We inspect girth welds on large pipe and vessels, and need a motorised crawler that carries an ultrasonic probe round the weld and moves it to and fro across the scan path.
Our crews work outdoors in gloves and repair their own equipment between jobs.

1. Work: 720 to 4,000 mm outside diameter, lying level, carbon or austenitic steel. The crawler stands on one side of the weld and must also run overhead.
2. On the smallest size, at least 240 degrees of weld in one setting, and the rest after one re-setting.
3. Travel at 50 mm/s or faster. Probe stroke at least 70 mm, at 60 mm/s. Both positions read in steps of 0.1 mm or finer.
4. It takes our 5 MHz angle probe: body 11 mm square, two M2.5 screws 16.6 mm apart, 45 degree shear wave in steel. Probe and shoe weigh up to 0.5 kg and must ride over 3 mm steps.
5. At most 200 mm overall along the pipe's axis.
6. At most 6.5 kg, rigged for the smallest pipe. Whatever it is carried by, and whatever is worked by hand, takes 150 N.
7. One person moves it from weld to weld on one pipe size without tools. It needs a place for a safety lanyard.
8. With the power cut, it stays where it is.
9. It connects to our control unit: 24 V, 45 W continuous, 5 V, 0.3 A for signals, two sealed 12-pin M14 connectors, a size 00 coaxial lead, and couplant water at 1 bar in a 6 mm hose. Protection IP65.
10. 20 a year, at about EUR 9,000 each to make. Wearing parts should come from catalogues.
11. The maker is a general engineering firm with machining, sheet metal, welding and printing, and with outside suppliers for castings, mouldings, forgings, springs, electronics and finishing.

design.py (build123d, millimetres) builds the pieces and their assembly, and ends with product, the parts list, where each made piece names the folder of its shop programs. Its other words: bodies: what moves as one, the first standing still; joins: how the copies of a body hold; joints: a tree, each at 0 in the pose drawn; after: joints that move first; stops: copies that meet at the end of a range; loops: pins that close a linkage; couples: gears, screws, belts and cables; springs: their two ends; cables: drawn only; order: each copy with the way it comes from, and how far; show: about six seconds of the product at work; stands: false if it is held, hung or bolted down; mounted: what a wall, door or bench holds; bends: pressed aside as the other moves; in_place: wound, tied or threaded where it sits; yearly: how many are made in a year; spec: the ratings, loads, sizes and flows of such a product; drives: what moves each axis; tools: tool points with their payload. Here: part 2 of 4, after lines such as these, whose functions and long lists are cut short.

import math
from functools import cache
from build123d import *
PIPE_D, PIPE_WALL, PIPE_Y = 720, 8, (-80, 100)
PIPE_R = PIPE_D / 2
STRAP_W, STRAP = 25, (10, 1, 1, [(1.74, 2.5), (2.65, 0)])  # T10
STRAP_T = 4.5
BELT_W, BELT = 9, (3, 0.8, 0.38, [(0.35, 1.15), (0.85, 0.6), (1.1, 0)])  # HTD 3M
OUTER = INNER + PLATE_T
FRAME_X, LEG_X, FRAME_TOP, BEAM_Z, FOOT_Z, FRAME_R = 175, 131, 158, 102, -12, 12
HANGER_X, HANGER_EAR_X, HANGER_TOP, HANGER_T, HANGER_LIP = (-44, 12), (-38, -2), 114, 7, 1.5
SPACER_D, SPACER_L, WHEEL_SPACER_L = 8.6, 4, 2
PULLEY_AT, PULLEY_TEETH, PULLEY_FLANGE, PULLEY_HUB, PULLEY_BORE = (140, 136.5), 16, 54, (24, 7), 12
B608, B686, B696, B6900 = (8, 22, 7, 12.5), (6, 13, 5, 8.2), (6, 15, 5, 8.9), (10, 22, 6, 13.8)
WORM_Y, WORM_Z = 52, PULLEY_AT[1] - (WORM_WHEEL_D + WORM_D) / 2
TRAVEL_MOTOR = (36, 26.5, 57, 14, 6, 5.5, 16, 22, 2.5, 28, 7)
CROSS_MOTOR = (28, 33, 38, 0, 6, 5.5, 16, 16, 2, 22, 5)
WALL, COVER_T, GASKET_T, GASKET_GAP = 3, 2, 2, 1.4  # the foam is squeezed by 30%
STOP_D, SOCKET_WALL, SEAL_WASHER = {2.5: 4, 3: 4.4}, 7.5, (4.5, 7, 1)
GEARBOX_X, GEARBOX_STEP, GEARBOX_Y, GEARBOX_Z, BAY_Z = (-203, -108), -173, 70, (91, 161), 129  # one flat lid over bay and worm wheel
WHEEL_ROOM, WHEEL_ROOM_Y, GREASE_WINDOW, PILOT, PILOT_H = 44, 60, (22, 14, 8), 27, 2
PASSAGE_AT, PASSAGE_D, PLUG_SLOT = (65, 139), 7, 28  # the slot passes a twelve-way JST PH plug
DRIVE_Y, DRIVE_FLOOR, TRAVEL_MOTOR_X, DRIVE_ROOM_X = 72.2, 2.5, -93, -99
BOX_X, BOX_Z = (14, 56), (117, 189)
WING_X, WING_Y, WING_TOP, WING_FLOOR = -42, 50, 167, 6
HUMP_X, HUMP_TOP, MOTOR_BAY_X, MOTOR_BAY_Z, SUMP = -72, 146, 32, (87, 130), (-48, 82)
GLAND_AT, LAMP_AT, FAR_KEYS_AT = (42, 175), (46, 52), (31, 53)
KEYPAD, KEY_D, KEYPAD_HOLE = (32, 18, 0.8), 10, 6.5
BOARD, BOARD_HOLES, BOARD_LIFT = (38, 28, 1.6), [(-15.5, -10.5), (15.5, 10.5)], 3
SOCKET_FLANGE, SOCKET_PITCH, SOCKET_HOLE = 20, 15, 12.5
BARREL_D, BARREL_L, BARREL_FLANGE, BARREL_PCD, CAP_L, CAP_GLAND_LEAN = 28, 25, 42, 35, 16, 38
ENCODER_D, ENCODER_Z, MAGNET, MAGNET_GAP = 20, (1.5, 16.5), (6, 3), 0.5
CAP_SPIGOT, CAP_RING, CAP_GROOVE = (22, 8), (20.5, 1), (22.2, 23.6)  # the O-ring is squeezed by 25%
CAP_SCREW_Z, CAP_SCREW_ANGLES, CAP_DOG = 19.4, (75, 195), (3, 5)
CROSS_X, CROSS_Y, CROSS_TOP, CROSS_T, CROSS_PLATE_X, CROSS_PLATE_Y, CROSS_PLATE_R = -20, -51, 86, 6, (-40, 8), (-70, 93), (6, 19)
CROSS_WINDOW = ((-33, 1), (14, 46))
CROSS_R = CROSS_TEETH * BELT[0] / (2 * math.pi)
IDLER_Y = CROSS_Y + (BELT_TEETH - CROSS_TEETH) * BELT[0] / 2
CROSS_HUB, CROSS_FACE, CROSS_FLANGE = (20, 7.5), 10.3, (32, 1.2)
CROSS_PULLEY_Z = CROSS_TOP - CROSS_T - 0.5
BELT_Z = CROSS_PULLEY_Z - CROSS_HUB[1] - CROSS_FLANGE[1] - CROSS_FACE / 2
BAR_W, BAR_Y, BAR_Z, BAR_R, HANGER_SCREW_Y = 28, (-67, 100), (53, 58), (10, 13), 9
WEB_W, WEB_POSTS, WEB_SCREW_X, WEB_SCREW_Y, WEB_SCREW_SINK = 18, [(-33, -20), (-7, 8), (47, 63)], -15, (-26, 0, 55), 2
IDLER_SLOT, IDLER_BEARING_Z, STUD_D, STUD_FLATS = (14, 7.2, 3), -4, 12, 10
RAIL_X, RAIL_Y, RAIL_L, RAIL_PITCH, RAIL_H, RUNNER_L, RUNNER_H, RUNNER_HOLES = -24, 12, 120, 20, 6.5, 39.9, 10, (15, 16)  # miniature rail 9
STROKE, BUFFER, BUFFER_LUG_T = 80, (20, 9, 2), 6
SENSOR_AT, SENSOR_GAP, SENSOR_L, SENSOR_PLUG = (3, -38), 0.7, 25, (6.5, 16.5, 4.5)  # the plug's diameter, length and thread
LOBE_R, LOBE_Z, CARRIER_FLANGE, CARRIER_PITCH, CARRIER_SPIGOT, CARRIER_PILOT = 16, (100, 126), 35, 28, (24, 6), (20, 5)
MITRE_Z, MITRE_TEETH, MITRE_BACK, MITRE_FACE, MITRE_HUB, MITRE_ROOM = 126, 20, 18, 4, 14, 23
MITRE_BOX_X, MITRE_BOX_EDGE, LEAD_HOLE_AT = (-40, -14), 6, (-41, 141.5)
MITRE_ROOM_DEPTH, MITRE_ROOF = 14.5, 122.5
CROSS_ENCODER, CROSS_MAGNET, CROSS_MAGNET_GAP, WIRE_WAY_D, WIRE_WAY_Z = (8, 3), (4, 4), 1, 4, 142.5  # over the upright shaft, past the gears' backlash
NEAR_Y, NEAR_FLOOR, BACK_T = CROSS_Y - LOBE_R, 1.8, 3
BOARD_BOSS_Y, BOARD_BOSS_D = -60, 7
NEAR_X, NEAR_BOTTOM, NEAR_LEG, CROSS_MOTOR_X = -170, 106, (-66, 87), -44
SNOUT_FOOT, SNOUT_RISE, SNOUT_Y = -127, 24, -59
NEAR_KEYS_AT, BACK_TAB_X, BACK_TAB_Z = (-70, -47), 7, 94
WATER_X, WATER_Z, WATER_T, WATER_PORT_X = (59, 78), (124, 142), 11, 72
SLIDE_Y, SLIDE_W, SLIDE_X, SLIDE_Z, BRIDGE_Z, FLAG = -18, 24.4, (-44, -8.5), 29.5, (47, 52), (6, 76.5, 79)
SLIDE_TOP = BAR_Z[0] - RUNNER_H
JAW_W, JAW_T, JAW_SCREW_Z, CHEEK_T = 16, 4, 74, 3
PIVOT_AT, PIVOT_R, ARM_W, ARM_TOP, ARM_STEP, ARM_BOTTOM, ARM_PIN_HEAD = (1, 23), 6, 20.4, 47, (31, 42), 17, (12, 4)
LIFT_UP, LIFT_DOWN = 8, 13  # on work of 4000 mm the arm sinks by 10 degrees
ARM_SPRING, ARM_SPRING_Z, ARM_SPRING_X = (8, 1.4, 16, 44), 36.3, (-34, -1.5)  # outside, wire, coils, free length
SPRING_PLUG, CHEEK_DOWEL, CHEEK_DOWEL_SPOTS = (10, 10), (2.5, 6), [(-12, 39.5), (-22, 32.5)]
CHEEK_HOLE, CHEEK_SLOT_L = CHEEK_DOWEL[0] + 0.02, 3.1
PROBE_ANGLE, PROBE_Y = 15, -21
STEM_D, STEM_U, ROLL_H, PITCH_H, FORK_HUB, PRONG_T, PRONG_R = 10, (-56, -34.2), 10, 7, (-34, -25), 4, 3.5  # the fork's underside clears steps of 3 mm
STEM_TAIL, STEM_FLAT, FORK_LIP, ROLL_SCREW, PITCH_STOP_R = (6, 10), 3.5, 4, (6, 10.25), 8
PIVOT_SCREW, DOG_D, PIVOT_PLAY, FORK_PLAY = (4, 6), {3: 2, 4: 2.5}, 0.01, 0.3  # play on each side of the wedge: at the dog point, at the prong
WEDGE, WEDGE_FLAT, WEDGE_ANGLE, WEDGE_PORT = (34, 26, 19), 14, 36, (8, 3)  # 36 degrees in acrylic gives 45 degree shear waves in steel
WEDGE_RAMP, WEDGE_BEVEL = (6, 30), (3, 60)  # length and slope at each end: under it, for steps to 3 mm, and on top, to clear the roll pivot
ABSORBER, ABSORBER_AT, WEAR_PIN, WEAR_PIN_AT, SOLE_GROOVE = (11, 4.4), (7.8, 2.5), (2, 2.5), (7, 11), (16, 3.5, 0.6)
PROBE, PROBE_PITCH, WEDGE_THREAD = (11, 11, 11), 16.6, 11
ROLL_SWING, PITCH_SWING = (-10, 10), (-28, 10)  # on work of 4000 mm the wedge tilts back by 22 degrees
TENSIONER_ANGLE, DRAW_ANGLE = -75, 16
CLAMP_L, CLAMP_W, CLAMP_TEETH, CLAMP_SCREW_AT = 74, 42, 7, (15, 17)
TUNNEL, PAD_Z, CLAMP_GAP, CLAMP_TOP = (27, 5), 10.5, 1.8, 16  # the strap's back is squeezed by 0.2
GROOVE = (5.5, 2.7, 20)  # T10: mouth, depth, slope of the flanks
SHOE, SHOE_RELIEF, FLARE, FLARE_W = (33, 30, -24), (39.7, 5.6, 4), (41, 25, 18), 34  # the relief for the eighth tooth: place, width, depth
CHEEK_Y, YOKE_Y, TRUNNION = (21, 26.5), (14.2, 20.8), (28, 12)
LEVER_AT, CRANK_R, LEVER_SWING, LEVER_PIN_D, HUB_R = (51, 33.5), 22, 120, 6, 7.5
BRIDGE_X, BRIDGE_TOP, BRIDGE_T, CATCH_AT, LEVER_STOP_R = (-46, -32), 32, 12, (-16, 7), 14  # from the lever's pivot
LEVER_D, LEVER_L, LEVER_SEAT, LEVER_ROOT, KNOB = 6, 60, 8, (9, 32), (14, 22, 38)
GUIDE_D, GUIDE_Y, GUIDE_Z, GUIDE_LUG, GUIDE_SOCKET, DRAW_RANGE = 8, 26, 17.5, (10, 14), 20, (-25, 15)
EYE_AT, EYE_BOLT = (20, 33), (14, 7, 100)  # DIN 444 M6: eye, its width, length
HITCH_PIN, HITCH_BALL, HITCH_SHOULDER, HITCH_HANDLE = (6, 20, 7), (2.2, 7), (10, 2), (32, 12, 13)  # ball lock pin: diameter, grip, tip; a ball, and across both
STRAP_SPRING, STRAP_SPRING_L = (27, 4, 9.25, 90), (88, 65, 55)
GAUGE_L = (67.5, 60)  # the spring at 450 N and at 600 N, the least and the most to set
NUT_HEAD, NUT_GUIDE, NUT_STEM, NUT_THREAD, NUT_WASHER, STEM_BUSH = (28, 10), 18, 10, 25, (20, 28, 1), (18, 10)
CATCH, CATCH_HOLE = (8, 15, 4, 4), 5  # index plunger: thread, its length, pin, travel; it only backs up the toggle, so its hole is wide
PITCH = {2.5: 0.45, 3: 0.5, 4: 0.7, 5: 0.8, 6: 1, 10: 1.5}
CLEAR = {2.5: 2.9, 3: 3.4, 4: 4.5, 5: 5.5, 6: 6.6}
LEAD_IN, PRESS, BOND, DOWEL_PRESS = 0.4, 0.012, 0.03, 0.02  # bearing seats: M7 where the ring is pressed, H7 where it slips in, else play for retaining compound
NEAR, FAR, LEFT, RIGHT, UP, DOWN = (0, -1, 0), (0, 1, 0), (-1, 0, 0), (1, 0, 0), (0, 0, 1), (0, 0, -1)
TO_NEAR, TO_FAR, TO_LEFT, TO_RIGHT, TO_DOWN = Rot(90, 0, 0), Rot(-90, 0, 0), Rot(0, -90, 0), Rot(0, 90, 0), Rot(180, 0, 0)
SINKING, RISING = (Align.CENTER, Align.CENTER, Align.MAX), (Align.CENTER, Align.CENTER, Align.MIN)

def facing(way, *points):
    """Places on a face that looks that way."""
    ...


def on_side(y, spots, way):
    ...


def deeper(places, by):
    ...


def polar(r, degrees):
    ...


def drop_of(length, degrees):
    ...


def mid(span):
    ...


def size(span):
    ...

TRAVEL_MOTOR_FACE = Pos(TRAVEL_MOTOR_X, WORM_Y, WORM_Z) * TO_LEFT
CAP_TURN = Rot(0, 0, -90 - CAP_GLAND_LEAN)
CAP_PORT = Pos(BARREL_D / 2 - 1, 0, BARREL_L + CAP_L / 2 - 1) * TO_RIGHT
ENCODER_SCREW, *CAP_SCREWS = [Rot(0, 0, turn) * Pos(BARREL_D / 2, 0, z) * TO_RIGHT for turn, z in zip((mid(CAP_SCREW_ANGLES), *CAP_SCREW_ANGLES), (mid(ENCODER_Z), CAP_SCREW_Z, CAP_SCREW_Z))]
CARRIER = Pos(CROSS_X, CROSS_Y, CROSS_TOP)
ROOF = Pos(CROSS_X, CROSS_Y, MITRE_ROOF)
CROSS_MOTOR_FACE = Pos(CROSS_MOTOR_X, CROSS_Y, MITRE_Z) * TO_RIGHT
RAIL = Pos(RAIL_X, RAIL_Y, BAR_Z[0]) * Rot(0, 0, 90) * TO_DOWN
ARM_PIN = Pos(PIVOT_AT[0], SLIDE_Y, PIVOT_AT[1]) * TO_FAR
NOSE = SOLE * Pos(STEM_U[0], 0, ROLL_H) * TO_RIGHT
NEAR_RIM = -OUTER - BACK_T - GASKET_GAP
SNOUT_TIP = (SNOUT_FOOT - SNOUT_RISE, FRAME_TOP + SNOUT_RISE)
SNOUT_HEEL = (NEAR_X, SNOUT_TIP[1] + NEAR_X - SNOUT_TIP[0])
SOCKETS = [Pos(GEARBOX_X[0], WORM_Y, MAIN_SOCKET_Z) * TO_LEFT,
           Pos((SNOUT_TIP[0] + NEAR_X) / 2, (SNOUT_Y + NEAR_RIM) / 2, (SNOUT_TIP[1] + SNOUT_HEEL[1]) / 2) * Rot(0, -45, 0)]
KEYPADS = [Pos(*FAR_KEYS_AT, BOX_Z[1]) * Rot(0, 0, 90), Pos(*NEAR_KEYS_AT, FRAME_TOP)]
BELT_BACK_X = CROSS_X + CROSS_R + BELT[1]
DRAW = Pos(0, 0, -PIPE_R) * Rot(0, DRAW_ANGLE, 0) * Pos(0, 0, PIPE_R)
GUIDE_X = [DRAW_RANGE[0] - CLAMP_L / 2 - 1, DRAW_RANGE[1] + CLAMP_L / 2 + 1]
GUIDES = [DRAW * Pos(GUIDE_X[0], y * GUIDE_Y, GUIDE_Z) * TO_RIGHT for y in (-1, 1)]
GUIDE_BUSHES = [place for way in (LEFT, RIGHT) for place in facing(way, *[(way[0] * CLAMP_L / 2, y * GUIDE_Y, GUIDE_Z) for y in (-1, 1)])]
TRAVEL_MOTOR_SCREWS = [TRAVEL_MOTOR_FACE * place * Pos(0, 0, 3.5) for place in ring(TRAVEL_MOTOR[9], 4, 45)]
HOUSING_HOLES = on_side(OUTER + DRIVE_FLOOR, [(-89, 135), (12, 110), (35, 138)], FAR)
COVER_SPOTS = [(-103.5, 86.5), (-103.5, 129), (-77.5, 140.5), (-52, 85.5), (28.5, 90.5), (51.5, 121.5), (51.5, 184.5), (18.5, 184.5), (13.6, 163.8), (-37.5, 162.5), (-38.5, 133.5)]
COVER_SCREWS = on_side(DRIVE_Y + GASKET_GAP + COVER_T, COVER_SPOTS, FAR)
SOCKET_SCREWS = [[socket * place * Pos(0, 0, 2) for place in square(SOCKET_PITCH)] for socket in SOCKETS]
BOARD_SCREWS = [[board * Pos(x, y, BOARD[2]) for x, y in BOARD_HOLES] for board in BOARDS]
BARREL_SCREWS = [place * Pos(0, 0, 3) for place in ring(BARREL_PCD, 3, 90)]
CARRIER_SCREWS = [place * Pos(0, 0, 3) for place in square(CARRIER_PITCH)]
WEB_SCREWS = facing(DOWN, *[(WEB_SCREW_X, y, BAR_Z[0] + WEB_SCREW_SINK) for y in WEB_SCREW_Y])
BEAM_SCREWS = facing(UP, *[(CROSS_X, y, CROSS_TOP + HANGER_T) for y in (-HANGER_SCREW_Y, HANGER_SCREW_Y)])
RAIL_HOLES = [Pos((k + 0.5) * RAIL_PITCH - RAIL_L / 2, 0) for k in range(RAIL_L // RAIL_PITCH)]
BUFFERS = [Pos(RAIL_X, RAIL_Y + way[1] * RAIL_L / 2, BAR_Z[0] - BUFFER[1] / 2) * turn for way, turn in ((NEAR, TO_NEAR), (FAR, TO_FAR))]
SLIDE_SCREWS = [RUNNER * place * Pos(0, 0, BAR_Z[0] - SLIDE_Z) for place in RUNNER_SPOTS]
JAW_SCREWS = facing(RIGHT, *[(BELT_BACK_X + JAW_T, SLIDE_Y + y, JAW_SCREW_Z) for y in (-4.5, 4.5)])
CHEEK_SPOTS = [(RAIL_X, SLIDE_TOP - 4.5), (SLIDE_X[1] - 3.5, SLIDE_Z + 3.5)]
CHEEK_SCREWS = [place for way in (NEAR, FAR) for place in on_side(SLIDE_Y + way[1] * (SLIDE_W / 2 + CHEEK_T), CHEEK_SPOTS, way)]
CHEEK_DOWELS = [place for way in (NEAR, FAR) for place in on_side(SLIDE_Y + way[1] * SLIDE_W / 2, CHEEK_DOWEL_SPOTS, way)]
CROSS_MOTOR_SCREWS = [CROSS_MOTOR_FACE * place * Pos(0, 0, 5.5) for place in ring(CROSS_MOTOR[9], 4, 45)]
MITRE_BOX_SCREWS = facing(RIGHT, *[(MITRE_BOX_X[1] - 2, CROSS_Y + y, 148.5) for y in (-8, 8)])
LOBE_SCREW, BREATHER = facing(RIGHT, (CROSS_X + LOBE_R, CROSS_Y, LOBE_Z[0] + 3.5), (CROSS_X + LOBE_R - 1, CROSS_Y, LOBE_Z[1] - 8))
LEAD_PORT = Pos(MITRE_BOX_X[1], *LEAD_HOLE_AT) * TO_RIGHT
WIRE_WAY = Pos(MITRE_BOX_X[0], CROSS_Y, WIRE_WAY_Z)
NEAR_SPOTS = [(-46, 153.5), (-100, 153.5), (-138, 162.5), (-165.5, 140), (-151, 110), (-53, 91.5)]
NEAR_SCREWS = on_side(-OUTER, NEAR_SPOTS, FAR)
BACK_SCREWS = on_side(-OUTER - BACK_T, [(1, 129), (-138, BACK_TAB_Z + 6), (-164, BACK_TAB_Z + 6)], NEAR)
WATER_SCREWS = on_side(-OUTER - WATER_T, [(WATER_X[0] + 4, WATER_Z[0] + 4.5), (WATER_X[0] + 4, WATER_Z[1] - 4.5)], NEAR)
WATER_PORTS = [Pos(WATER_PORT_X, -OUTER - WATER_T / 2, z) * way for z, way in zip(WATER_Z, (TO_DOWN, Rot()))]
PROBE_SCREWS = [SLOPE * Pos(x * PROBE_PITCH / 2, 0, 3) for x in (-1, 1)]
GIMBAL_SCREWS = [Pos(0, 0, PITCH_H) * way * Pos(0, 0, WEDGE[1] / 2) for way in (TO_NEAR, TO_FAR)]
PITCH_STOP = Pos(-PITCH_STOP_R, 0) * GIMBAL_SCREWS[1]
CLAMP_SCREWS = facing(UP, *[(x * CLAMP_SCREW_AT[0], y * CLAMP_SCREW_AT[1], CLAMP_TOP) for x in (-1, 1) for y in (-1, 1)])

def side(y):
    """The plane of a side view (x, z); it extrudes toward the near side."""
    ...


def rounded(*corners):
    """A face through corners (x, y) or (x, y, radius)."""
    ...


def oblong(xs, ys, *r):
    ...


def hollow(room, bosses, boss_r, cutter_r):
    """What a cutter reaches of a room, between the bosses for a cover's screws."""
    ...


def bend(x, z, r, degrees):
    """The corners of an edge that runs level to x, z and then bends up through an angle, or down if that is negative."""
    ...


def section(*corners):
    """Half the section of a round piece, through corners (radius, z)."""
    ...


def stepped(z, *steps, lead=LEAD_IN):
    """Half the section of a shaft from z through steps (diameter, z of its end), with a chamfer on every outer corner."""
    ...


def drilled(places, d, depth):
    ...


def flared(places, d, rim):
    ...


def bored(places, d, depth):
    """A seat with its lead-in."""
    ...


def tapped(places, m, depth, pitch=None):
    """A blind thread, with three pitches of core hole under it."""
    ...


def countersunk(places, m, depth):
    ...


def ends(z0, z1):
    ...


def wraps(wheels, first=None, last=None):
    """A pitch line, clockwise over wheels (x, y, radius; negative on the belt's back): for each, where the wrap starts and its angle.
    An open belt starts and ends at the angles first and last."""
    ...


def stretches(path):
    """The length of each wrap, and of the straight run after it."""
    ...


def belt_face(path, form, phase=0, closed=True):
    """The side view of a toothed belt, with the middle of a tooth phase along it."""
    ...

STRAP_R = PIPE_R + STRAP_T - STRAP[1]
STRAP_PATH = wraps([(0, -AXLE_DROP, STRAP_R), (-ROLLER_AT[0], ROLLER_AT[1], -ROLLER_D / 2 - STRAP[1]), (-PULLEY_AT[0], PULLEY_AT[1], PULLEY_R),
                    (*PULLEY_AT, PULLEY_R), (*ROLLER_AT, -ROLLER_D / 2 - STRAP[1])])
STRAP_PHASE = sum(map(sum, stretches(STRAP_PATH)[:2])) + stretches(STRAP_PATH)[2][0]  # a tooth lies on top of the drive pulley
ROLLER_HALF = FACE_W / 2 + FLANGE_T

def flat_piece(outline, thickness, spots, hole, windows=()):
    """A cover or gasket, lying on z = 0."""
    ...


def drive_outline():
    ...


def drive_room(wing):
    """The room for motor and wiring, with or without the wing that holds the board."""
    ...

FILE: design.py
def make_drive_housing():
    """The motor's long bay and the control box in one piece, open to the far side."""
    left = GEARBOX_X[1]
    with BuildPart() as housing:
        with BuildSketch(side(DRIVE_Y)):
            add(drive_outline())
        extrude(amount=DRIVE_Y - OUTER)
        with BuildSketch(side(WING_Y)):
            add(rounded((WING_X - 9, MOTOR_BAY_Z[1]), (BOX_X[0], MOTOR_BAY_Z[1], 5.5), (BOX_X[0], WING_TOP + 9), (WING_X - 9, WING_TOP + 9)))
        extrude(amount=WING_Y - OUTER, mode=Mode.SUBTRACT)
        extrude(side(DRIVE_Y) * drive_room(True), amount=DRIVE_Y - WING_Y - WING_FLOOR, dir=NEAR, mode=Mode.SUBTRACT)
        extrude(side(WING_Y + WING_FLOOR) * drive_room(False), amount=WING_Y + WING_FLOOR - OUTER - DRIVE_FLOOR, dir=NEAR, mode=Mode.SUBTRACT)
        with BuildSketch(Plane.YZ.offset(left)):  # takes the gearbox's pilot and the heads of the motor's screws
            with Locations((WORM_Y, WORM_Z)):
                RectangleRounded(PILOT, PILOT, 3.5)
        extrude(amount=TRAVEL_MOTOR_SCREWS[0].position.X - left, mode=Mode.SUBTRACT)
        drilled(deeper([TRAVEL_MOTOR_FACE], -3.5), TRAVEL_MOTOR[7] + 0.1, 3.5)
        drilled(TRAVEL_MOTOR_SCREWS, CLEAR[3], 3.5)
        with BuildSketch(Plane.YZ.offset(left)):  # the main socket's plug passes here, so that the housing comes off
            with Locations((PASSAGE_AT[0] - (PLUG_SLOT - PASSAGE_D) / 2, PASSAGE_AT[1])):
                SlotOverall(PLUG_SLOT, PASSAGE_D)
        extrude(amount=DRIVE_ROOM_X - left + 5, mode=Mode.SUBTRACT)
        drilled(facing(RIGHT, (BOX_X[1], *GLAND_AT)), 12, 9)  # M12 x 1.5
        drilled(facing(UP, (*LAMP_AT, BOX_Z[1])), 6, 11)  # M6 x 0.75
        drilled(KEYPADS[:1], KEYPAD_HOLE, 5)
        drilled(HOUSING_HOLES, CLEAR[4], DRIVE_FLOOR)
        tapped(deeper(COVER_SCREWS, COVER_T + GASKET_GAP), 2.5, 6)
        tapped(deeper(BOARD_SCREWS[0], BOARD[2] + BOARD_LIFT), 2.5, 3.6)
    return housing.part


def make_drive_cover():
    return flat_piece(drive_outline(), COVER_T, COVER_SPOTS, CLEAR[2.5])


def make_drive_gasket():
    return flat_piece(drive_outline(), GASKET_T, COVER_SPOTS, STOP_D[2.5], [drive_room(True)])


def make_travel_board():
    return flat_piece(oblong((-BOARD[0] / 2, BOARD[0] / 2), (-BOARD[1] / 2, BOARD[1] / 2)), BOARD[2], BOARD_HOLES, 2.7)


def make_cross_board():
    """The same layout, with another resistor for its current limit."""
    return make_travel_board()


def make_encoder_barrel():
    """One set screw holds the encoder on its shoulder, and two hold the cap."""
    with BuildPart() as barrel:
        revolve(stepped(-1.5, (18.95, 0), (BARREL_FLANGE, 3), (BARREL_D, BARREL_L)))
        top = [Pos(0, 0, BARREL_L)]
        bored(top, CAP_SPIGOT[0], BARREL_L - ENCODER_Z[1])
        bored([Pos(0, 0, ENCODER_Z[1])], ENCODER_D, size(ENCODER_Z))
        drilled(top, 16, BARREL_L + 1.5)
        drilled(BARREL_SCREWS, CLEAR[3], 3)
        drilled([ENCODER_SCREW, *CAP_SCREWS], 3, BARREL_D / 4)
    return barrel.part


CAP_SOCKETS = [CAP_TURN.inverse() * place for place in CAP_SCREWS]


def make_encoder_cap():
    """Pushed straight in over its O-ring, with the lead already through the gland's port. Two dog points clock it and keep it."""
    spigot, end = CAP_SPIGOT[0] - 0.05, BARREL_L - CAP_SPIGOT[1]
    with BuildPart() as cap:
        revolve(stepped(end, (spigot, CAP_GROOVE[0]), (CAP_RING[0], CAP_GROOVE[1]), (spigot, BARREL_L), (BARREL_D, BARREL_L + CAP_L), lead=0.25))
        drilled(ends(end, 0)[:1], 16, BARREL_L + CAP_L - end - 3)
        drilled(deeper([CAP_PORT], -2), 10, 2)
        drilled([CAP_PORT], 6, 7)
        drilled(CAP_SOCKETS, DOG_D[CAP_DOG[0]] + 0.1, BARREL_D / 4)
    return cap.part


# Cross axis


def beam(xs, ys, radii):
    """An oblong with a corner radius for each end."""
    return rounded(*[(xs[a], ys[b], radii[b]) for a, b in ((0, 0), (1, 0), (1, 1), (0, 1))])


def make_cross_plate():
    with BuildPart() as plate:
        with BuildSketch(Plane.XY.offset(CROSS_TOP - CROSS_T)):
            add(beam(CROSS_PLATE_X, CROSS_PLATE_Y, CROSS_PLATE_R))
            add(oblong(*CROSS_WINDOW, 6.5), mode=Mode.SUBTRACT)
            with Locations((CROSS_X, IDLER_Y)):  # the idler slides here to tighten the belt
                SlotOverall(CLEAR[4] + 4, CLEAR[4], rotation=90, mode=Mode.SUBTRACT)
        extrude(amount=CROSS_T)
        with BuildSketch(Plane.XY.offset(CROSS_TOP)):
            with Locations((CROSS_X, IDLER_Y)):  # keeps the head of the idler's bolt from turning
                SlotOverall(*IDLER_SLOT[:2], rotation=90)
        extrude(amount=-IDLER_SLOT[2], mode=Mode.SUBTRACT)
        bored([CARRIER], CARRIER_PILOT[0], CROSS_T)
        drilled([CARRIER * place for place in deeper(CARRIER_SCREWS, 3)], 3, CROSS_T)
        drilled(facing(UP, (*SENSOR_AT, CROSS_TOP)), 5, CROSS_T)  # M5 x 0.5
        drilled(deeper(BEAM_SCREWS, HANGER_T) + facing(UP, *[(WEB_SCREW_X, y, CROSS_TOP) for y in WEB_SCREW_Y]), 4, CROSS_T)
    return plate.part


def make_rail_bar():
    """An inverted tee: its web rises between the belt's two runs, and the rail hangs under it. Three screws from below drop it for a new belt.
    A lug at each end of the rail backs a buffer."""
    with BuildPart() as bar:
        with BuildSketch(Plane.XY.offset(BAR_Z[0])):
            add(beam((CROSS_X - BAR_W / 2, CROSS_X + BAR_W / 2), BAR_Y, BAR_R))
        extrude(amount=size(BAR_Z))
        with BuildSketch(Plane.XY.offset(BAR_Z[1])):
            add([oblong((CROSS_X - WEB_W / 2, CROSS_X + WEB_W / 2), post, 3) for post in WEB_POSTS])
        extrude(amount=CROSS_TOP - CROSS_T - BAR_Z[1])
        with Locations(*deeper(BUFFERS, -BUFFER[2])):
            Box(*BUFFER[:2], BUFFER_LUG_T, align=RISING)
        drilled(WEB_SCREWS, CLEAR[4], CROSS_TOP - BAR_Z[0])
        drilled(deeper(WEB_SCREWS, -WEB_SCREW_SINK), 8, WEB_SCREW_SINK)
        tapped([RAIL * place for place in RAIL_HOLES], 3, 5.5)
    return bar.part


def make_buffer():
    """The runner's end meets it squarely, and squeezes it by 0.3 mm with the drive's peak force."""
    with BuildPart() as buffer:
        Box(*BUFFER, align=RISING)
    return buffer.part


def make_carrier():
    """Holds the two bearings of the upright shaft."""
    top = LOBE_Z[0] + CARRIER_SPIGOT[1] - CROSS_TOP
    with BuildPart() as carrier:
        with BuildSketch():
            RectangleRounded(CARRIER_FLANGE, CARRIER_FLANGE, 3)
        extrude(amount=3)
        Cylinder(LOBE_R, LOBE_Z[0] - CROSS_TOP, align=RISING)
        Cylinder(CARRIER_SPIGOT[0] / 2 - 0.02, top, align=RISING)
        Cylinder(CARRIER_PILOT[0] / 2 - 0.02, CARRIER_PILOT[1], align=SINKING)
        bored([Pos(0, 0, top)], B696[1] + BOND, top + CARRIER_PILOT[1] - 1)
        drilled([Pos(0, 0, top)], 12, top + CARRIER_PILOT[1])
        drilled(CARRIER_SCREWS, CLEAR[3], 3)
    return carrier.part


CROSS_BEARING_Z = [1 - CARRIER_PILOT[1], 1 - CARRIER_PILOT[1] + B696[2] + 3 * SPACER_L]
CROSS_FLATS = (CROSS_PULLEY_Z - CROSS_HUB[1] / 2 - CROSS_TOP, MITRE_Z - MITRE_BACK + 3 - CROSS_TOP)
CROSS_SHAFT_Z = (BELT_Z - CROSS_FACE / 2 - CROSS_TOP, MITRE_ROOF - CROSS_MAGNET_GAP - CROSS_TOP)


def make_cross_shaft():
    with BuildPart() as shaft:
        revolve(stepped(CROSS_SHAFT_Z[0], (7.98, CROSS_BEARING_Z[0]), (B696[0] - 0.01, CROSS_SHAFT_Z[1]), lead=0.3))
        for r, z in zip((4, B696[0] / 2), CROSS_FLATS):  # for the set screws
            with Locations((r, 0, z)):
                Box(1, 2 * r, 5, mode=Mode.SUBTRACT)
        drilled([Pos(0, 0, CROSS_SHAFT_Z[1])], CROSS_MAGNET[0] + 0.1, CROSS_MAGNET[1])
    return shaft.part


def make_mitre_box():
    """The right end of the near housing, with the round lobe over the upright shaft. The cross encoder is bonded into the lobe's roof."""
    left, right = MITRE_BOX_X
    with BuildPart() as box:
        with BuildSketch(Plane.XY.offset(LOBE_Z[0])):
            add(oblong((left, CROSS_X), (NEAR_Y, CROSS_Y + LOBE_R)))
            with Locations((CROSS_X, CROSS_Y)):
                Circle(LOBE_R)
        extrude(amount=FRAME_TOP - LOBE_Z[0])
        with BuildSketch(side(CROSS_Y + LOBE_R)):
            add(rounded((left, LOBE_Z[0]), (CROSS_X + LOBE_R + 1, LOBE_Z[0]), (CROSS_X + LOBE_R + 1, LOBE_Z[1]), (right, LOBE_Z[1]), (right, FRAME_TOP, MITRE_BOX_EDGE), (left, FRAME_TOP)))
        extrude(amount=2 * LOBE_R, mode=Mode.INTERSECT)
        with BuildSketch(Plane.YZ.offset(left)):
            with Locations((CROSS_Y, MITRE_Z)):
                RectangleRounded(MITRE_ROOM, MITRE_ROOM, 3.5)
        extrude(amount=MITRE_ROOM_DEPTH, mode=Mode.SUBTRACT)
        bored(facing(DOWN, (CROSS_X, CROSS_Y, LOBE_Z[0])), CARRIER_SPIGOT[0], MITRE_ROOF - LOBE_Z[0])
        drilled([ROOF * TO_DOWN], CROSS_ENCODER[0] + 0.1, CROSS_ENCODER[1])
        drilled([ROOF * TO_DOWN], WIRE_WAY_D, WIRE_WAY_Z - MITRE_ROOF + WIRE_WAY_D / 2 + 0.5)
        drilled([WIRE_WAY * TO_LEFT], WIRE_WAY_D - 0.5, CROSS_X - left)
        drilled(MITRE_BOX_SCREWS, CLEAR[3], right - left)
        drilled(deeper(MITRE_BOX_SCREWS, -2), 6.5, 2)
        drilled([LEAD_PORT], 5, right - left)
        drilled([LEAD_PORT], 6, 7)
        drilled([LOBE_SCREW], 4, 6)
        drilled(deeper([BREATHER], -1), 8, 1)
        drilled([BREATHER], 5, 6)
    return box.part


def near_corners():
    right = MITRE_BOX_X[0]
    return [(right, FRAME_TOP), (SNOUT_FOOT, FRAME_TOP, 4.5), (*SNOUT_TIP, 2), (*SNOUT_HEEL, 3), (NEAR_X, NEAR_BOTTOM, 14), (NEAR_LEG[0], NEAR_BOTTOM, 4.5), (*NEAR_LEG, 4), (right, NEAR_LEG[1])]


@cache
def near_room(snout, bosses=False):
    """The room for motor and board, with or without the snout that carries the connector and the two bosses that carry the board."""
    top, left, low = FRAME_TOP - WALL, NEAR_X + WALL, NEAR_BOTTOM + WALL
    peak = [(SNOUT_FOOT - 1, top), (SNOUT_TIP[0] + 3.3, SNOUT_TIP[1] - 7.3), (left, SNOUT_HEEL[1] - 7.6)] if snout else [(left, top)]
    room = rounded((CROSS_MOTOR_X, 145), (CROSS_MOTOR_X - 10, 145, 3), (CROSS_MOTOR_X - 10, top), *peak, (left, low, 11),
                   (NEAR_LEG[0] + WALL, low, 3), (NEAR_LEG[0] + WALL, NEAR_LEG[1] + 9), (CROSS_MOTOR_X, NEAR_LEG[1] + 9))
    if bosses:
        (x0, _, z0), (x1, _, z1) = sorted(tuple(place.position) for place in BOARD_SCREWS[1])
        r = BOARD_BOSS_D / 2
        room = room.cut(oblong((NEAR_X, x0 + r), (NEAR_BOTTOM, z0 + r), r), oblong((x1 - r, x1 + r + 0.2), (z1 - r, FRAME_TOP + r), r)).face()
    return hollow(room, NEAR_SPOTS[1:-1] if snout else NEAR_SPOTS[1:2] + NEAR_SPOTS[3:-1], 4.2, 4.2)


def make_near_housing():
    right = MITRE_BOX_X[0]
    with BuildPart() as housing:
        with BuildSketch(side(NEAR_RIM)):
            add(rounded(*near_corners()))
        extrude(amount=NEAR_RIM - NEAR_Y)
        with BuildSketch(side(SNOUT_Y)):
            add(oblong((NEAR_X - 1, right), (FRAME_TOP, SNOUT_TIP[1])))
        extrude(amount=SNOUT_Y - NEAR_Y, mode=Mode.SUBTRACT)
        with BuildSketch(Plane.YZ.offset(right)):  # pilot in the mitre box
            with Locations((CROSS_Y, MITRE_Z)):
                RectangleRounded(MITRE_ROOM - 0.05, MITRE_ROOM - 0.05, 3.5)
        extrude(amount=CROSS_MOTOR_SCREWS[0].position.X - right)
        extrude(side(NEAR_RIM) * near_room(True), amount=NEAR_RIM - SNOUT_Y - WALL, dir=NEAR, mode=Mode.SUBTRACT)
        extrude(side(SNOUT_Y + WALL) * near_room(False), amount=SNOUT_Y + WALL - BOARD_BOSS_Y, dir=NEAR, mode=Mode.SUBTRACT)
        extrude(side(BOARD_BOSS_Y) * near_room(False, True), amount=BOARD_BOSS_Y - NEAR_Y - NEAR_FLOOR, dir=NEAR, mode=Mode.SUBTRACT)
        drilled(deeper([CROSS_MOTOR_FACE], -5.5), CROSS_MOTOR[7] + 0.1, 5.5)
        drilled(CROSS_MOTOR_SCREWS, CLEAR[3], 5.5)
        drilled(facing(RIGHT, (right, *LEAD_HOLE_AT)), 5, 8)
        drilled([WIRE_WAY * TO_RIGHT], WIRE_WAY_D, 8)
        drilled(SOCKETS[1:], SOCKET_HOLE, SOCKET_WALL + 2.5)
        drilled(KEYPADS[1:], KEYPAD_HOLE, WALL)
        tapped(deeper(SOCKET_SCREWS[1], 2), 2.5, 4.8)
        tapped(deeper(MITRE_BOX_SCREWS, MITRE_BOX_SCREWS[0].position.X - right), 3, 7)
        tapped(deeper(NEAR_SCREWS, BACK_T + GASKET_GAP), 3, 9)
        tapped(deeper(BOARD_SCREWS[1], BOARD[2] + BOARD_LIFT), 2.5, 3.6)
    return housing.part


def make_back_plate():
    """Closes the near housing, and is screwed to the near plate by two tabs."""
    with BuildPart() as plate:
        with BuildSketch(side(-OUTER)):
            add(rounded((BACK_TAB_X, FRAME_TOP, 2), *near_corners()[1:4], (NEAR_X, BACK_TAB_Z, 4), (-LEG_X, BACK_TAB_Z, 3), (-LEG_X, BEAM_Z, 3),
                        (NEAR_LEG[0], BEAM_Z, 4), *near_corners()[6:], (MITRE_BOX_X[0], BEAM_Z + 12, 4), (BACK_TAB_X, BEAM_Z + 12, 4)))
        extrude(amount=BACK_T)
        countersunk(NEAR_SCREWS, 3, BACK_T)
        drilled(BACK_SCREWS, CLEAR[4], BACK_T)
    return plate.part


def make_near_gasket():
    return flat_piece(rounded(*near_corners()), GASKET_T, NEAR_SPOTS, STOP_D[3], [near_room(True)])


IDLER_HALF = CROSS_FACE / 2 + CROSS_FLANGE[1]


def make_cross_idler():
    with BuildPart() as idler:
        revolve(stepped(-IDLER_HALF, (CROSS_FLANGE[0], -CROSS_FACE / 2), (2 * (CROSS_R - BELT[2] - BELT[3][0][1]), CROSS_FACE / 2), (CROSS_FLANGE[0], IDLER_HALF), lead=0.3))
        bored([Pos(0, 0, IDLER_HALF)], B696[1] + BOND, IDLER_HALF - IDLER_BEARING_Z)
        drilled([Pos(0, 0, IDLER_HALF)], 12, 2 * IDLER_HALF)
    return idler.part


def make_idler_stud():
    """The nut of its own bolt: a spanner reaches its flats from the far side, and sets the belt's tension."""
    top = CROSS_TOP - CROSS_T - BELT_Z
    with BuildPart() as stud:
        revolve(stepped(IDLER_BEARING_Z + 0.2, (B696[0] - 0.01, IDLER_BEARING_Z + 2 * B696[2]), (SPACER_D, IDLER_HALF + 1), (STUD_D, top), lead=0.3))
        with Locations(*[(x * (STUD_FLATS / 2 + 1), 0, IDLER_HALF) for x in (-1, 1)]):
            Box(2, STUD_D, top, align=RISING, mode=Mode.SUBTRACT)
        below, above = ends(IDLER_BEARING_Z + 0.2, top)
        tapped([below], 3, 6)
        tapped([above], 4, 7)
    return stud.part


def make_water_block():
    with BuildPart() as block:
        with BuildSketch(Plane.XY.offset(WATER_Z[0])):
            add(oblong(WATER_X, (-OUTER - WATER_T, -OUTER), 2))
        extrude(amount=size(WATER_Z))
        drilled(WATER_PORTS[:1], 5 - PITCH[5], size(WATER_Z))
        drilled(WATER_PORTS, 5, 6.5)
        drilled(WATER_SCREWS, CLEAR[3], WATER_T)
    return block.part


# Probe slide, arm and gimbal

SPRING_BORE = SPRING_PLUG[0] - PITCH[SPRING_PLUG[0]]


def make_slide():
    """Hangs under the rail's carriage; its upright backs the belt, and the lip on top trips the home sensor."""
    (back, front), face = SLIDE_X, BELT_BACK_X + JAW_T
    with BuildPart() as slide:
        with BuildSketch(side(SLIDE_Y + SLIDE_W / 2)):
            add(rounded((back, SLIDE_Z), (front, SLIDE_Z), (front, BRIDGE_Z[0]), (face, BRIDGE_Z[0]), (face, FLAG[1]), FLAG[:2], FLAG[::2], (BELT_BACK_X, FLAG[2]),
                        (BELT_BACK_X, BRIDGE_Z[1]), (front - 4.5, BRIDGE_Z[1]), (front - 4.5, SLIDE_TOP), (back, SLIDE_TOP)))
        extrude(amount=SLIDE_W)
        spring_hole = facing(LEFT, (back, SLIDE_Y, ARM_SPRING_Z))  # the spring goes in last, and a plug draws it up
        drilled(spring_hole, SPRING_BORE, front - back)
        drilled(spring_hole, SPRING_PLUG[0], ARM_SPRING_X[0] - back + 2)
        drilled(SLIDE_SCREWS, CLEAR[3], SLIDE_TOP - SLIDE_Z)
        drilled(JAW_SCREWS, CLEAR[2.5], JAW_T)
        tapped(deeper(CHEEK_SCREWS, CHEEK_T), 3, 5.5)
        drilled(CHEEK_DOWELS, CHEEK_DOWEL[0] - DOWEL_PRESS, CHEEK_DOWEL[1] - CHEEK_T)
    return slide.part


JAW_FACE = CROSS_X + CROSS_R - BELT[2] + 0.1


def make_belt_jaw():
    """Its grooves take five teeth of the belt, which it squeezes against the slide."""
    heel = BELT_Z + BELT_W / 2 + 1.3
    with BuildPart() as jaw:
        with BuildSketch(side(SLIDE_Y + JAW_W / 2)):
            add(rounded((JAW_FACE - JAW_T, BELT_Z - BELT_W / 2 - 1), (JAW_FACE, BELT_Z - BELT_W / 2 - 1), (JAW_FACE, heel), (BELT_BACK_X, heel), (BELT_BACK_X, FLAG[2] - 1), (JAW_FACE - JAW_T, FLAG[2] - 1)))
        extrude(amount=JAW_W)
        with BuildSketch(Plane.YZ.offset(JAW_FACE)):
            with Locations((SLIDE_Y, heel - 0.1 - BELT_W)):
                with GridLocations(BELT[0], 0, 5, 1):
                    SlotOverall(2 * BELT_W, 2.2, rotation=90)
        extrude(amount=-1.3, mode=Mode.SUBTRACT)
        drilled(deeper(JAW_SCREWS, JAW_T), 2.5, JAW_T + 2)
    return jaw.part


def make_cheek():
    """One dowel locates it in a reamed hole; the other clocks it in a slot that points at that hole."""
    (x, z), (hole, slot) = PIVOT_AT, CHEEK_DOWEL_SPOTS
    with BuildPart() as cheek:
        with BuildSketch(Plane.XZ):
            add(rounded((RAIL_X - 5, SLIDE_TOP - 0.3, 3), (RAIL_X - 5, SLIDE_TOP - 9, 3), (x - 4, z - PIVOT_R, 6), (x + PIVOT_R + 6, z - PIVOT_R, 5), (SLIDE_X[1] + 1, SLIDE_TOP - 0.3, 6)))
            with Locations(slot):
                SlotOverall(CHEEK_SLOT_L, CHEEK_HOLE, rotation=math.degrees(math.atan2(hole[1] - slot[1], hole[0] - slot[0])), mode=Mode.SUBTRACT)
        extrude(amount=CHEEK_T / 2, both=True)
        drilled(on_side(-CHEEK_T / 2, CHEEK_SPOTS, NEAR), CLEAR[3], CHEEK_T)
        drilled(on_side(-CHEEK_T / 2, [hole], NEAR), CHEEK_HOLE, CHEEK_T)
        bored(on_side(-CHEEK_T / 2, [PIVOT_AT], NEAR), 5, CHEEK_T)
    return cheek.part


PIN_HALF = SLIDE_W / 2 + CHEEK_T
PIN_SHOULDER = PIN_HALF + 0.1


def make_arm_pin():
    """Its nut seats on the shoulder, and can't pinch the arm between the cheeks. A wave washer keeps the arm to the near side with 20 N, three times the sole's drag."""
    with BuildPart() as pin:
        revolve(stepped(-PIN_HALF - ARM_PIN_HEAD[1], (ARM_PIN_HEAD[0], -PIN_HALF), (4.97, PIN_SHOULDER), (3, PIN_SHOULDER + 1.4), (4, PIN_SHOULDER + 7.2), lead=0.15))
    return pin.part


def before_swing(x, z, degrees):
    """The point of the arm that comes to x, z when the arm swings up by that angle."""
    return tuple(Vector(PIVOT_AT) + (Vector(x, z) - Vector(PIVOT_AT)).rotate(Axis.Z, -degrees))[:2]


STEM_SCREW = Pos(0, STEM_TAIL[0] / 2, -STEM_TAIL[1] / 2) * TO_FAR

def make_arm():
    """The spring pushes on its back, above the pivot. The top of its back and its heel meet the slide at the ends of the lift."""
    back, heel = before_swing(SLIDE_X[1], SLIDE_TOP, LIFT_UP), before_swing(SLIDE_X[1] - 4, SLIDE_Z, -LIFT_DOWN)
    nose = lambda z: ((NOSE.position.X + (z - NOSE.position.Z) * math.tan(math.radians(PROBE_ANGLE))), z)
    with BuildPart() as arm:
        with BuildSketch(side(SLIDE_Y + ARM_W / 2)):
            add(rounded(heel, (back[0], heel[1], 3.2), back, (PIVOT_AT[0] + 3, back[1], 3.2), (PIVOT_AT[0] + 8, ARM_TOP, 3), (ARM_STEP[0] - 2, ARM_TOP, 3), (ARM_STEP[0] + 3, ARM_STEP[1], 3.2),
                        (*nose(ARM_STEP[1]), 2), (*nose(ARM_BOTTOM), 1), (PIVOT_AT[0], ARM_BOTTOM, 20), (heel[0], ARM_BOTTOM + 3, 2)))
            add(oblong((PIVOT_AT[0] + 9, ARM_STEP[0] - 3), (ARM_BOTTOM + 6, ARM_STEP[1]), 4), mode=Mode.SUBTRACT)
        extrude(amount=ARM_W)
        bored([ARM_PIN * place for place in ends(-ARM_W / 2, ARM_W / 2)], 7, ARM_W / 2)
        drilled(facing(LEFT, (back[0], SLIDE_Y, ARM_SPRING_Z)), SPRING_BORE + 0.5, ARM_SPRING_X[1] - back[0])
        bored([NOSE], STEM_TAIL[0], STEM_TAIL[1] + 1)
        drilled([NOSE * STEM_SCREW * Pos(0, 0, SLIDE_Y + ARM_W / 2 - PROBE_Y - STEM_TAIL[0] / 2)], 4, SLIDE_Y + ARM_W / 2 - PROBE_Y)
    return arm.part


def coil_spring(form, length):
    with BuildPart() as spring:
        revolve(Plane.XZ * oblong((form[0] / 2 - form[1], form[0] / 2), (0, length)))
    return spring.part


def make_arm_spring():
    return coil_spring(ARM_SPRING, size(ARM_SPRING_X))


def make_stem():
    """A set screw on the flat of its tail clocks it; the flat at its end meets the fork's lip at each end of the roll."""
    with BuildPart() as stem:
        revolve(stepped(-STEM_TAIL[1], (STEM_TAIL[0] - 0.02, 0), (STEM_D, size(STEM_U)), lead=0.3))
        with Locations(STEM_SCREW):
            Box(STEM_TAIL[0], 5, 1, mode=Mode.SUBTRACT)
        with Locations((-STEM_FLAT, 0, size(STEM_U))):
            Box(STEM_D, STEM_D, FORK_LIP + 1, align=(Align.MAX, Align.CENTER, Align.MAX), mode=Mode.SUBTRACT)
        tapped([Pos(0, 0, size(STEM_U))], 5, 11)
    return stem.part


FORK_GAP = WEDGE[1] + 2 * FORK_PLAY
PIVOT_SEATS = deeper(GIMBAL_SCREWS + [PITCH_STOP], -PRONG_T - FORK_PLAY)
LIP_Z = ROLL_H + STEM_D / 2 * math.sin(math.asin(2 * STEM_FLAT / STEM_D) + math.radians(ROLL_SWING[1]))


def make_fork():
    """Rolls on a long plastic bush, low over the work."""
    (back, front), top, low = FORK_HUB, ROLL_H + 7, PITCH_H - PRONG_R
    with BuildPart() as fork:
        with BuildSketch(Plane.XZ):
            add(rounded((back - FORK_LIP, top, 1), (back - FORK_LIP, LIP_Z), (back, LIP_Z), (back, low, 1), (PRONG_R, low, PRONG_R - 0.5), (PRONG_R, PITCH_H + PRONG_R, PRONG_R - 0.5),
                        (-16, PITCH_H + PRONG_R, 5), (front + 1, top, 2)))
        extrude(amount=FORK_GAP / 2 + PRONG_T, both=True)
        with Locations((front, 0, 0)):
            Box(40, FORK_GAP, 60, align=(Align.MIN, Align.CENTER, Align.CENTER), mode=Mode.SUBTRACT)
        bored(facing(RIGHT, (front, 0, ROLL_H)), ROLL_SCREW[0] + 2, front - back)
        drilled(PIVOT_SEATS, PIVOT_SCREW[0], PRONG_T)
    return fork.part


WEAR_PINS = facing(DOWN, *[(x * WEAR_PIN_AT[0], y * WEAR_PIN_AT[1], 0) for x in (-1, 1) for y in (-1, 1)])


def absorber():
    with BuildPart() as plug:
        with BuildSketch(Plane.XY.offset(ABSORBER_AT[1])):
            with Locations((0, ABSORBER_AT[0])):
                SlotOverall(*ABSORBER)
        extrude(amount=WEDGE[2] - ABSORBER_AT[1])
    return plug.part


def make_wedge():
    """Aims at a weld beyond the far wheels; what the sole reflects ends in the absorber. Couplant runs from the barb on top to a groove across the sole.
    The two pivot screws are run in until their dog points meet the floors of their holes, and are locked there."""
    half, drop = WEDGE[1] / 2, drop_of(WEDGE[1] - WEDGE_FLAT, WEDGE_ANGLE)
    end = [(WEDGE[0] / 2 - WEDGE_RAMP[0], 0), (WEDGE[0] / 2, drop_of(*WEDGE_RAMP)), (WEDGE[0] / 2, WEDGE[2] - drop_of(*WEDGE_BEVEL)), (WEDGE[0] / 2 - WEDGE_BEVEL[0], WEDGE[2])]
    dog = DOG_D[PIVOT_SCREW[0]]
    about_pivot = Pos(0, 0, PITCH_H) * Rot(0, -mid(PITCH_SWING), 0) * Pos(0, 0, -PITCH_H)
    with BuildPart() as wedge:
        with BuildSketch(Plane.YZ):
            add(rounded((-half, 0, 1), (half, 0, 1), (half, WEDGE[2]), (half - WEDGE_FLAT, WEDGE[2]), (-half, WEDGE[2] - drop)))
        extrude(amount=WEDGE[0] / 2, both=True)
        with BuildSketch(Plane.XZ):
            add(rounded(*end, *[(-x, z) for x, z in end[::-1]]))
        extrude(amount=half, both=True, mode=Mode.INTERSECT)
        with BuildSketch():
            with Locations((WEDGE_PORT[0], 0)):
                SlotOverall(*SOLE_GROOVE[:2], rotation=90)
        extrude(amount=SOLE_GROOVE[2], mode=Mode.SUBTRACT)
        add(absorber(), mode=Mode.SUBTRACT)
        drilled([Pos(*WEDGE_PORT, WEDGE[2])], 2.5, WEDGE[2])
        tapped([Pos(*WEDGE_PORT, WEDGE[2])], 5, WEDGE_THREAD + 1)
        tapped(deeper(PROBE_SCREWS, 3), 2.5, 5.5)
        drilled(WEAR_PINS, WEAR_PIN[0] + 0.1, WEAR_PIN[1])
        drilled(GIMBAL_SCREWS, dog + 0.05, PIVOT_SCREW[1] - PRONG_T - FORK_PLAY + PIVOT_PLAY)
        drilled([about_pivot * PITCH_STOP], round(dog + 4 * PITCH_STOP_R * math.sin(math.radians(size(PITCH_SWING) / 4)), 1), 2)  # the third dog point ends the pitch in it
    return wedge.part


# Tensioner

CLAMP_TEETH_X = [STRAP[0] * (k - CLAMP_TEETH // 2) for k in range(CLAMP_TEETH)]
LEVER_PIN_GRIP = CHEEK_Y[1] - YOKE_Y[0] + 0.1
EYE_LUG = HITCH_PIN[1] / 2 - 0.2
SHOE_END = bend(SHOE[0], PAD_Z, *SHOE[1:])[-1][0]


def make_strap_clamp():
    """Its grooves take seven teeth of the strap, good for 880 N, and its two skids stand on the work. The strap's lands bear on its shoe."""
    (mouth, depth, slope), (relief_x, relief_w, relief_depth) = GROOVE, SHOE_RELIEF
    with BuildPart() as clamp:
        with BuildSketch(Plane.XZ):
            add(rounded((-CLAMP_L / 2, 0), (-CLAMP_L / 2, PAD_Z), *bend(SHOE[0], PAD_Z, *SHOE[1:]), (SHOE_END, 0)))
        extrude(amount=CLAMP_W / 2, both=True)
        fillet(clamp.edges().filter_by(Axis.Z), 2)
        Box(2 * CLAMP_L, *TUNNEL, align=RISING, mode=Mode.SUBTRACT)
        for x in CLAMP_TEETH_X:
            with BuildSketch(Plane.XY.offset(PAD_Z)):
                with Locations((x, 0)):
                    SlotOverall(STRAP_W + mouth, mouth, rotation=90)
            extrude(amount=-depth, taper=slope, mode=Mode.SUBTRACT)
        with BuildSketch(Plane.XY.offset(PAD_Z)):
            with Locations((relief_x, 0)):
                SlotOverall(STRAP_W + relief_w, relief_w, rotation=90)
        extrude(amount=-relief_depth, mode=Mode.SUBTRACT)
        drilled(deeper(CLAMP_SCREWS, CLAMP_TOP - PAD_Z), 4, PAD_Z)
    return clamp.part


FLARE_EDGE = bend(FLARE[0], PAD_Z + CLAMP_GAP, *FLARE[1:])


def over_clamp(piece, way):
    """Joins a plate to the piece, which seats on a strap clamp at both sides and holds the strap's teeth down in the grooves.
    Its lip points the way that the strap leaves, and takes the strap's back when the carriage lifts it."""
    lip = [(0, CLAMP_TOP), (0, PAD_Z + CLAMP_GAP), *FLARE_EDGE, (FLARE_EDGE[-1][0], CLAMP_TOP)]
    with BuildPart() as plate:
        add(piece)
        with Locations((0, 0, PAD_Z)):
            Box(CLAMP_L, CLAMP_W, CLAMP_TOP - PAD_Z, align=RISING)
            Box(2 * CLAMP_L, STRAP_W + 1, CLAMP_GAP, align=RISING, mode=Mode.SUBTRACT)
        with BuildSketch(Plane.XZ):
            add(rounded(*[(way[0] * x, *rest) for x, *rest in lip]))
        extrude(amount=FLARE_W / 2, both=True)
        drilled(CLAMP_SCREWS, CLEAR[4], CLAMP_TOP - PAD_Z)
    return plate.part


def from_pivot(x, z, *r):
    return LEVER_AT[0] + x, LEVER_AT[1] + z, *r


def from_block(x, z, *r):
    """A point of the draw block, as the frame sees it."""
    point = (DRAW * Pos(x, 0, z)).position
    return point.X, point.Z, *r


YOKE_EDGE = math.degrees(math.atan2(BRIDGE_TOP, BRIDGE_X[1]))
LEVER_STOP = tuple(Vector(LEVER_STOP_R, -LEVER_PIN_D / 2).rotate(Axis.Z, YOKE_EDGE - LEVER_SWING))[:2]


def on_cheeks(spot, y):
    return [place for way in (NEAR, FAR) for place in on_side(way[1] * y, [from_pivot(*spot)], way)]


def make_tensioner_frame():
    """Clamps one end of the strap. Its cheeks carry the lever, and its sockets the draw block's guide rods."""
    face, low, high = GUIDE_X[0], GUIDE_Z - GUIDE_LUG[1] / 2, GUIDE_Z + GUIDE_LUG[1] / 2
    foot = (from_block(face, low)[0] - (from_block(face, low)[1] - PAD_Z) * math.tan(math.radians(DRAW_ANGLE)), PAD_Z)
    with BuildPart() as frame:
        with BuildSketch(Plane.XZ):
            add(rounded((10, PAD_Z), foot, from_block(face, high + 2, 5.2), from_pivot(22, -9, 6), from_pivot(22, 7, 6), from_pivot(-8, 14.5, 20), from_pivot(-24, 14.5, 8), (10, CLAMP_TOP)))
        extrude(amount=CHEEK_Y[1], both=True)
        with BuildSketch(Plane.XZ):
            add(rounded(from_block(face, low), from_block(face, high), from_block(face - GUIDE_SOCKET - 3, high, 3), from_block(face - GUIDE_SOCKET - 3, low, 3)))
        extrude(amount=GUIDE_Y + GUIDE_D / 2 + 2, both=True)
        with Locations((0, 0, CLAMP_TOP)):
            Box(3 * CLAMP_L, 2 * CHEEK_Y[0], 2 * LEVER_AT[1], align=RISING, mode=Mode.SUBTRACT)
        bored(GUIDES, GUIDE_D, GUIDE_SOCKET)
        drilled(on_cheeks((0, 0), CHEEK_Y[1]), LEVER_PIN_D, size(CHEEK_Y))
        drilled(on_cheeks(LEVER_STOP, CHEEK_Y[1]), LEVER_PIN_D - DOWEL_PRESS, size(CHEEK_Y))
        drilled(on_cheeks(CATCH_AT, CHEEK_Y[1])[:1], CATCH[0], size(CHEEK_Y))  # M8 x 1
    return over_clamp(frame.part, LEFT)


def make_draw_block():
    """Clamps the strap's other end, and slides on the guide rods in four bushes. With the hitch pin drawn it slides off them, which opens the loop."""
    (length, lug), (x, z) = GUIDE_LUG, EYE_AT
    with BuildPart() as block:
        with BuildSketch(Plane.XZ):
            add(rounded((x - 35, CLAMP_TOP), (x - 35, PAD_Z), (CLAMP_L / 2 - length, PAD_Z), (CLAMP_L / 2 - length, z + 12, 7), (x - 30, CLAMP_TOP, 5.2)))
        extrude(amount=EYE_LUG, both=True)
        with Locations((0, 0, CLAMP_TOP)):
            Box(CLAMP_L, EYE_BOLT[1] + 0.3, z, align=RISING, mode=Mode.SUBTRACT)
        with Locations(*[(end * (CLAMP_L - length) / 2, y * GUIDE_Y, GUIDE_Z) for end in (-1, 1) for y in (-1, 1)]):
            Box(length, lug, lug)
        drilled(on_side(EYE_LUG, [EYE_AT], FAR), HITCH_PIN[0] + 0.05, 2 * EYE_LUG)
        flared(on_side(-EYE_LUG, [EYE_AT], NEAR), HITCH_PIN[0], HITCH_PIN[0] + 2 * LEAD_IN)
    with BuildPart() as bushed:
        add(over_clamp(block.part, RIGHT))
        bored(GUIDE_BUSHES, GUIDE_D + 2, length)
    return bushed.part


def make_yoke():
    """Drawn about its pivot. Shut, its heels stand on the frame; open, its edges meet the stop pins."""
    heel, (left, right) = CLAMP_TOP - LEVER_AT[1], BRIDGE_X
    with BuildPart() as yoke:
        with BuildSketch(Plane.XZ):
            add(rounded((-HUB_R, HUB_R, 6.2), (right, BRIDGE_TOP), (left, BRIDGE_TOP, 3), (left, BRIDGE_TOP - BRIDGE_T, 3), (-CRANK_R - HUB_R, BRIDGE_TOP - BRIDGE_T, 6.2),
                        (-CRANK_R - HUB_R, heel, 2), (-CRANK_R + 3, heel, 2), (-CRANK_R + 7, -HUB_R, 6.2), (HUB_R, -HUB_R, HUB_R - 0.5), (HUB_R, HUB_R, HUB_R - 0.5)))
        extrude(amount=YOKE_Y[1], both=True)
        with Locations((right, 0)):
            Box(-2 * right, 2 * YOKE_Y[0], -3 * right, align=(Align.MIN, Align.CENTER, Align.CENTER), mode=Mode.SUBTRACT)
        drilled(on_side(YOKE_Y[1], [(0, 0), (-CRANK_R, 0)], FAR), LEVER_PIN_D + 0.1, 2 * YOKE_Y[1])
        bored(on_side(-YOKE_Y[1], [CATCH_AT], NEAR), CATCH_HOLE, size(YOKE_Y))
        bored([Pos(mid(BRIDGE_X), 0, BRIDGE_TOP)], LEVER_SEAT - 0.03, BRIDGE_T)
    return yoke.part


def make_lever():
    with BuildPart() as lever:
        revolve(stepped(0, (LEVER_SEAT, BRIDGE_T), LEVER_ROOT, (LEVER_D, LEVER_L - 10), (4.4, LEVER_L - 8), (LEVER_D, LEVER_L), lead=0.3))
    return lever.part


def make_lever_pin():
    """Headed, with a groove for an E-clip DIN 6799 5."""
    with BuildPart() as pin:
        revolve(stepped(-LEVER_PIN_GRIP - 2.5, (LEVER_PIN_D - 0.05, -LEVER_PIN_GRIP - 0.75), (5, -LEVER_PIN_GRIP), (LEVER_PIN_D - 0.05, 0), (10, 2), lead=0.1))
    return pin.part


TRUNNION_PINS = [Pos(x * TRUNNION[0] / 2, 0) * way for x, way in ((-1, TO_LEFT), (1, TO_RIGHT))]
DOWEL_L = 12


def make_trunnion():
    """The spring's seat; it swivels between the yoke's arms on two pins."""
    d, thickness = TRUNNION
    with BuildPart() as trunnion:
        revolve(stepped(-thickness / 2, (d, thickness / 2)))
        bored(ends(-thickness / 2, thickness / 2), NUT_STEM + 2, thickness / 2)
        drilled(TRUNNION_PINS, LEVER_PIN_D - DOWEL_PRESS, DOWEL_L - size(YOKE_Y))
    return trunnion.part


NUT_CLIP_Z, *GAUGE_Z = [-length - TRUNNION[1] - 1 for length in (STRAP_SPRING_L[0], *GAUGE_L)]  # at the face of the bush's flange
NUT_END, NUT_TOP = NUT_CLIP_Z - 3.5, 2 * NUT_WASHER[2] + NUT_HEAD[1]


def make_tension_nut():
    """Turned by hand on the eye bolt while the lever is open; the spring bears on it through a steel washer and one of PTFE.
    With the lever shut, the first ring on its stem must show beyond the trunnion, and the second must not."""
    stem, (seat, _, washer_t) = NUT_STEM - 0.05, NUT_WASHER
    with BuildPart() as nut:
        revolve(stepped(NUT_END, (stem, NUT_CLIP_Z - 1.05), (8, NUT_CLIP_Z), (stem, -STRAP_SPRING_L[2]), (NUT_GUIDE, 0.2), (seat - 0.1, 2 * washer_t), (NUT_HEAD[0], NUT_TOP), lead=0.2))
        revolve([section((NUT_STEM / 2 - 0.3, z - 0.4), (NUT_STEM / 2, z - 0.4), (NUT_STEM / 2, z + 0.4), (NUT_STEM / 2 - 0.3, z + 0.4)) for z in GAUGE_Z], mode=Mode.SUBTRACT)
        head = [Pos(0, 0, NUT_TOP)]
        drilled(head, 12, NUT_TOP + STRAP_SPRING_L[2] - 4)
        drilled(head, 7, NUT_TOP - NUT_END - NUT_THREAD)
        drilled(head, 6, NUT_TOP - NUT_END)
    return nut.part


def make_strap_spring():
    return coil_spring(STRAP_SPRING, STRAP_SPRING_L[1])


def make_guide_rod():
    """Bonded into the frame; the chamfer on its free end leads the draw block on."""
    with BuildPart() as rod:
        revolve(stepped(-GUIDE_SOCKET, (GUIDE_D - 0.06, size(GUIDE_X) + 1), lead=1))
    return rod.part


# Bought: the work and the belts


def make_pipe():
    with BuildPart() as pipe:
        with BuildSketch(side(PIPE_Y[1])):
            Circle(PIPE_R)
            Circle(PIPE_R - PIPE_WALL, mode=Mode.SUBTRACT)
        extrude(amount=size(PIPE_Y))
    return pipe.part


def make_strap():
    """The strap is one open belt that lies still while its hump travels with the carriage.
    It is drawn as a loop that moves with the carriage and two ends that stay with the tensioner"""
    with BuildPart() as strap:
        extrude(Plane.XZ * belt_face(STRAP_PATH, STRAP, STRAP_PHASE), amount=STRAP_W / 2, both=True)
    return strap.part


def make_strap_anchor():
    """In its clamp, over the shoe, and on along the tangent to the work."""
    r, shoe = SHOE[1] + STRAP[2], Vector(SHOE[0], PAD_Z - SHOE[1])
    from_axis = shoe + Vector(0, PIPE_R)
    fall = math.degrees(math.acos((STRAP_R - r) / from_axis.length) + math.atan2(from_axis.X, from_axis.Y))
    tail = shoe + polar(55, -fall)
    path = wraps([(3 - CLAMP_L / 2, shoe.Y, r), (shoe.X, shoe.Y, r), (tail.X, tail.Y, r)], 90.5, 89.5 - fall)
    with BuildPart() as end:
        with BuildSketch(Plane.XZ):
            add(belt_face(path, STRAP, CLAMP_TEETH_X[0] - 3 + CLAMP_L / 2 + stretches(path)[0][0], closed=False))
            with Locations((0, -PIPE_R)):
                Circle(PIPE_R + STRAP_T, mode=Mode.SUBTRACT)
        extrude(amount=STRAP_W / 2, both=True)
    return end.part


def make_cross_belt():
    with BuildPart() as belt:
        extrude(belt_face(wraps([(0, 0, CROSS_R), (0, IDLER_Y - CROSS_Y, CROSS_R)]), BELT, CROSS_Y - SLIDE_Y), amount=BELT_W / 2, both=True)
    return belt.part


def toothed_pulley(teeth, form, face, flange, hub, bore):
    """Flanged, with its teeth about z = 0, its hub below them and a groove toward x."""
    r = teeth * form[0] / (2 * math.pi) - form[2]
    depth, (mouth, _) = form[3][0][1] + 0.15, form[3][-1]
    with BuildPart() as pulley:
        with BuildSketch(Plane.XY.offset(-face / 2)):
            Circle(r)
            with PolarLocations(r, teeth):
                Polygon((0.1, mouth + 0.15), (-depth, 0.72 * mouth), (-depth, -0.72 * mouth), (0.1, -mouth - 0.15), align=None, mode=Mode.SUBTRACT)
        extrude(amount=face)
        with Locations(*ends(-face / 2, face / 2)):
            Cylinder(flange[0] / 2, flange[1], align=RISING)
        with Locations((0, 0, -face / 2 - flange[1])):
            Cylinder(hub[0] / 2, hub[1], align=SINKING)
        Hole(bore / 2)
    return pulley.part


PULLEY_SCREW = Pos(0, -PULLEY_BORE / 2, -ROLLER_HALF - PULLEY_HUB[1] / 2) * TO_NEAR
CROSS_PULLEY_SCREW = Pos(4, 0, -IDLER_HALF - CROSS_HUB[1] / 2) * TO_RIGHT
MITRE_SCREW = Pos(3, 0, 3 - MITRE_BACK) * TO_RIGHT
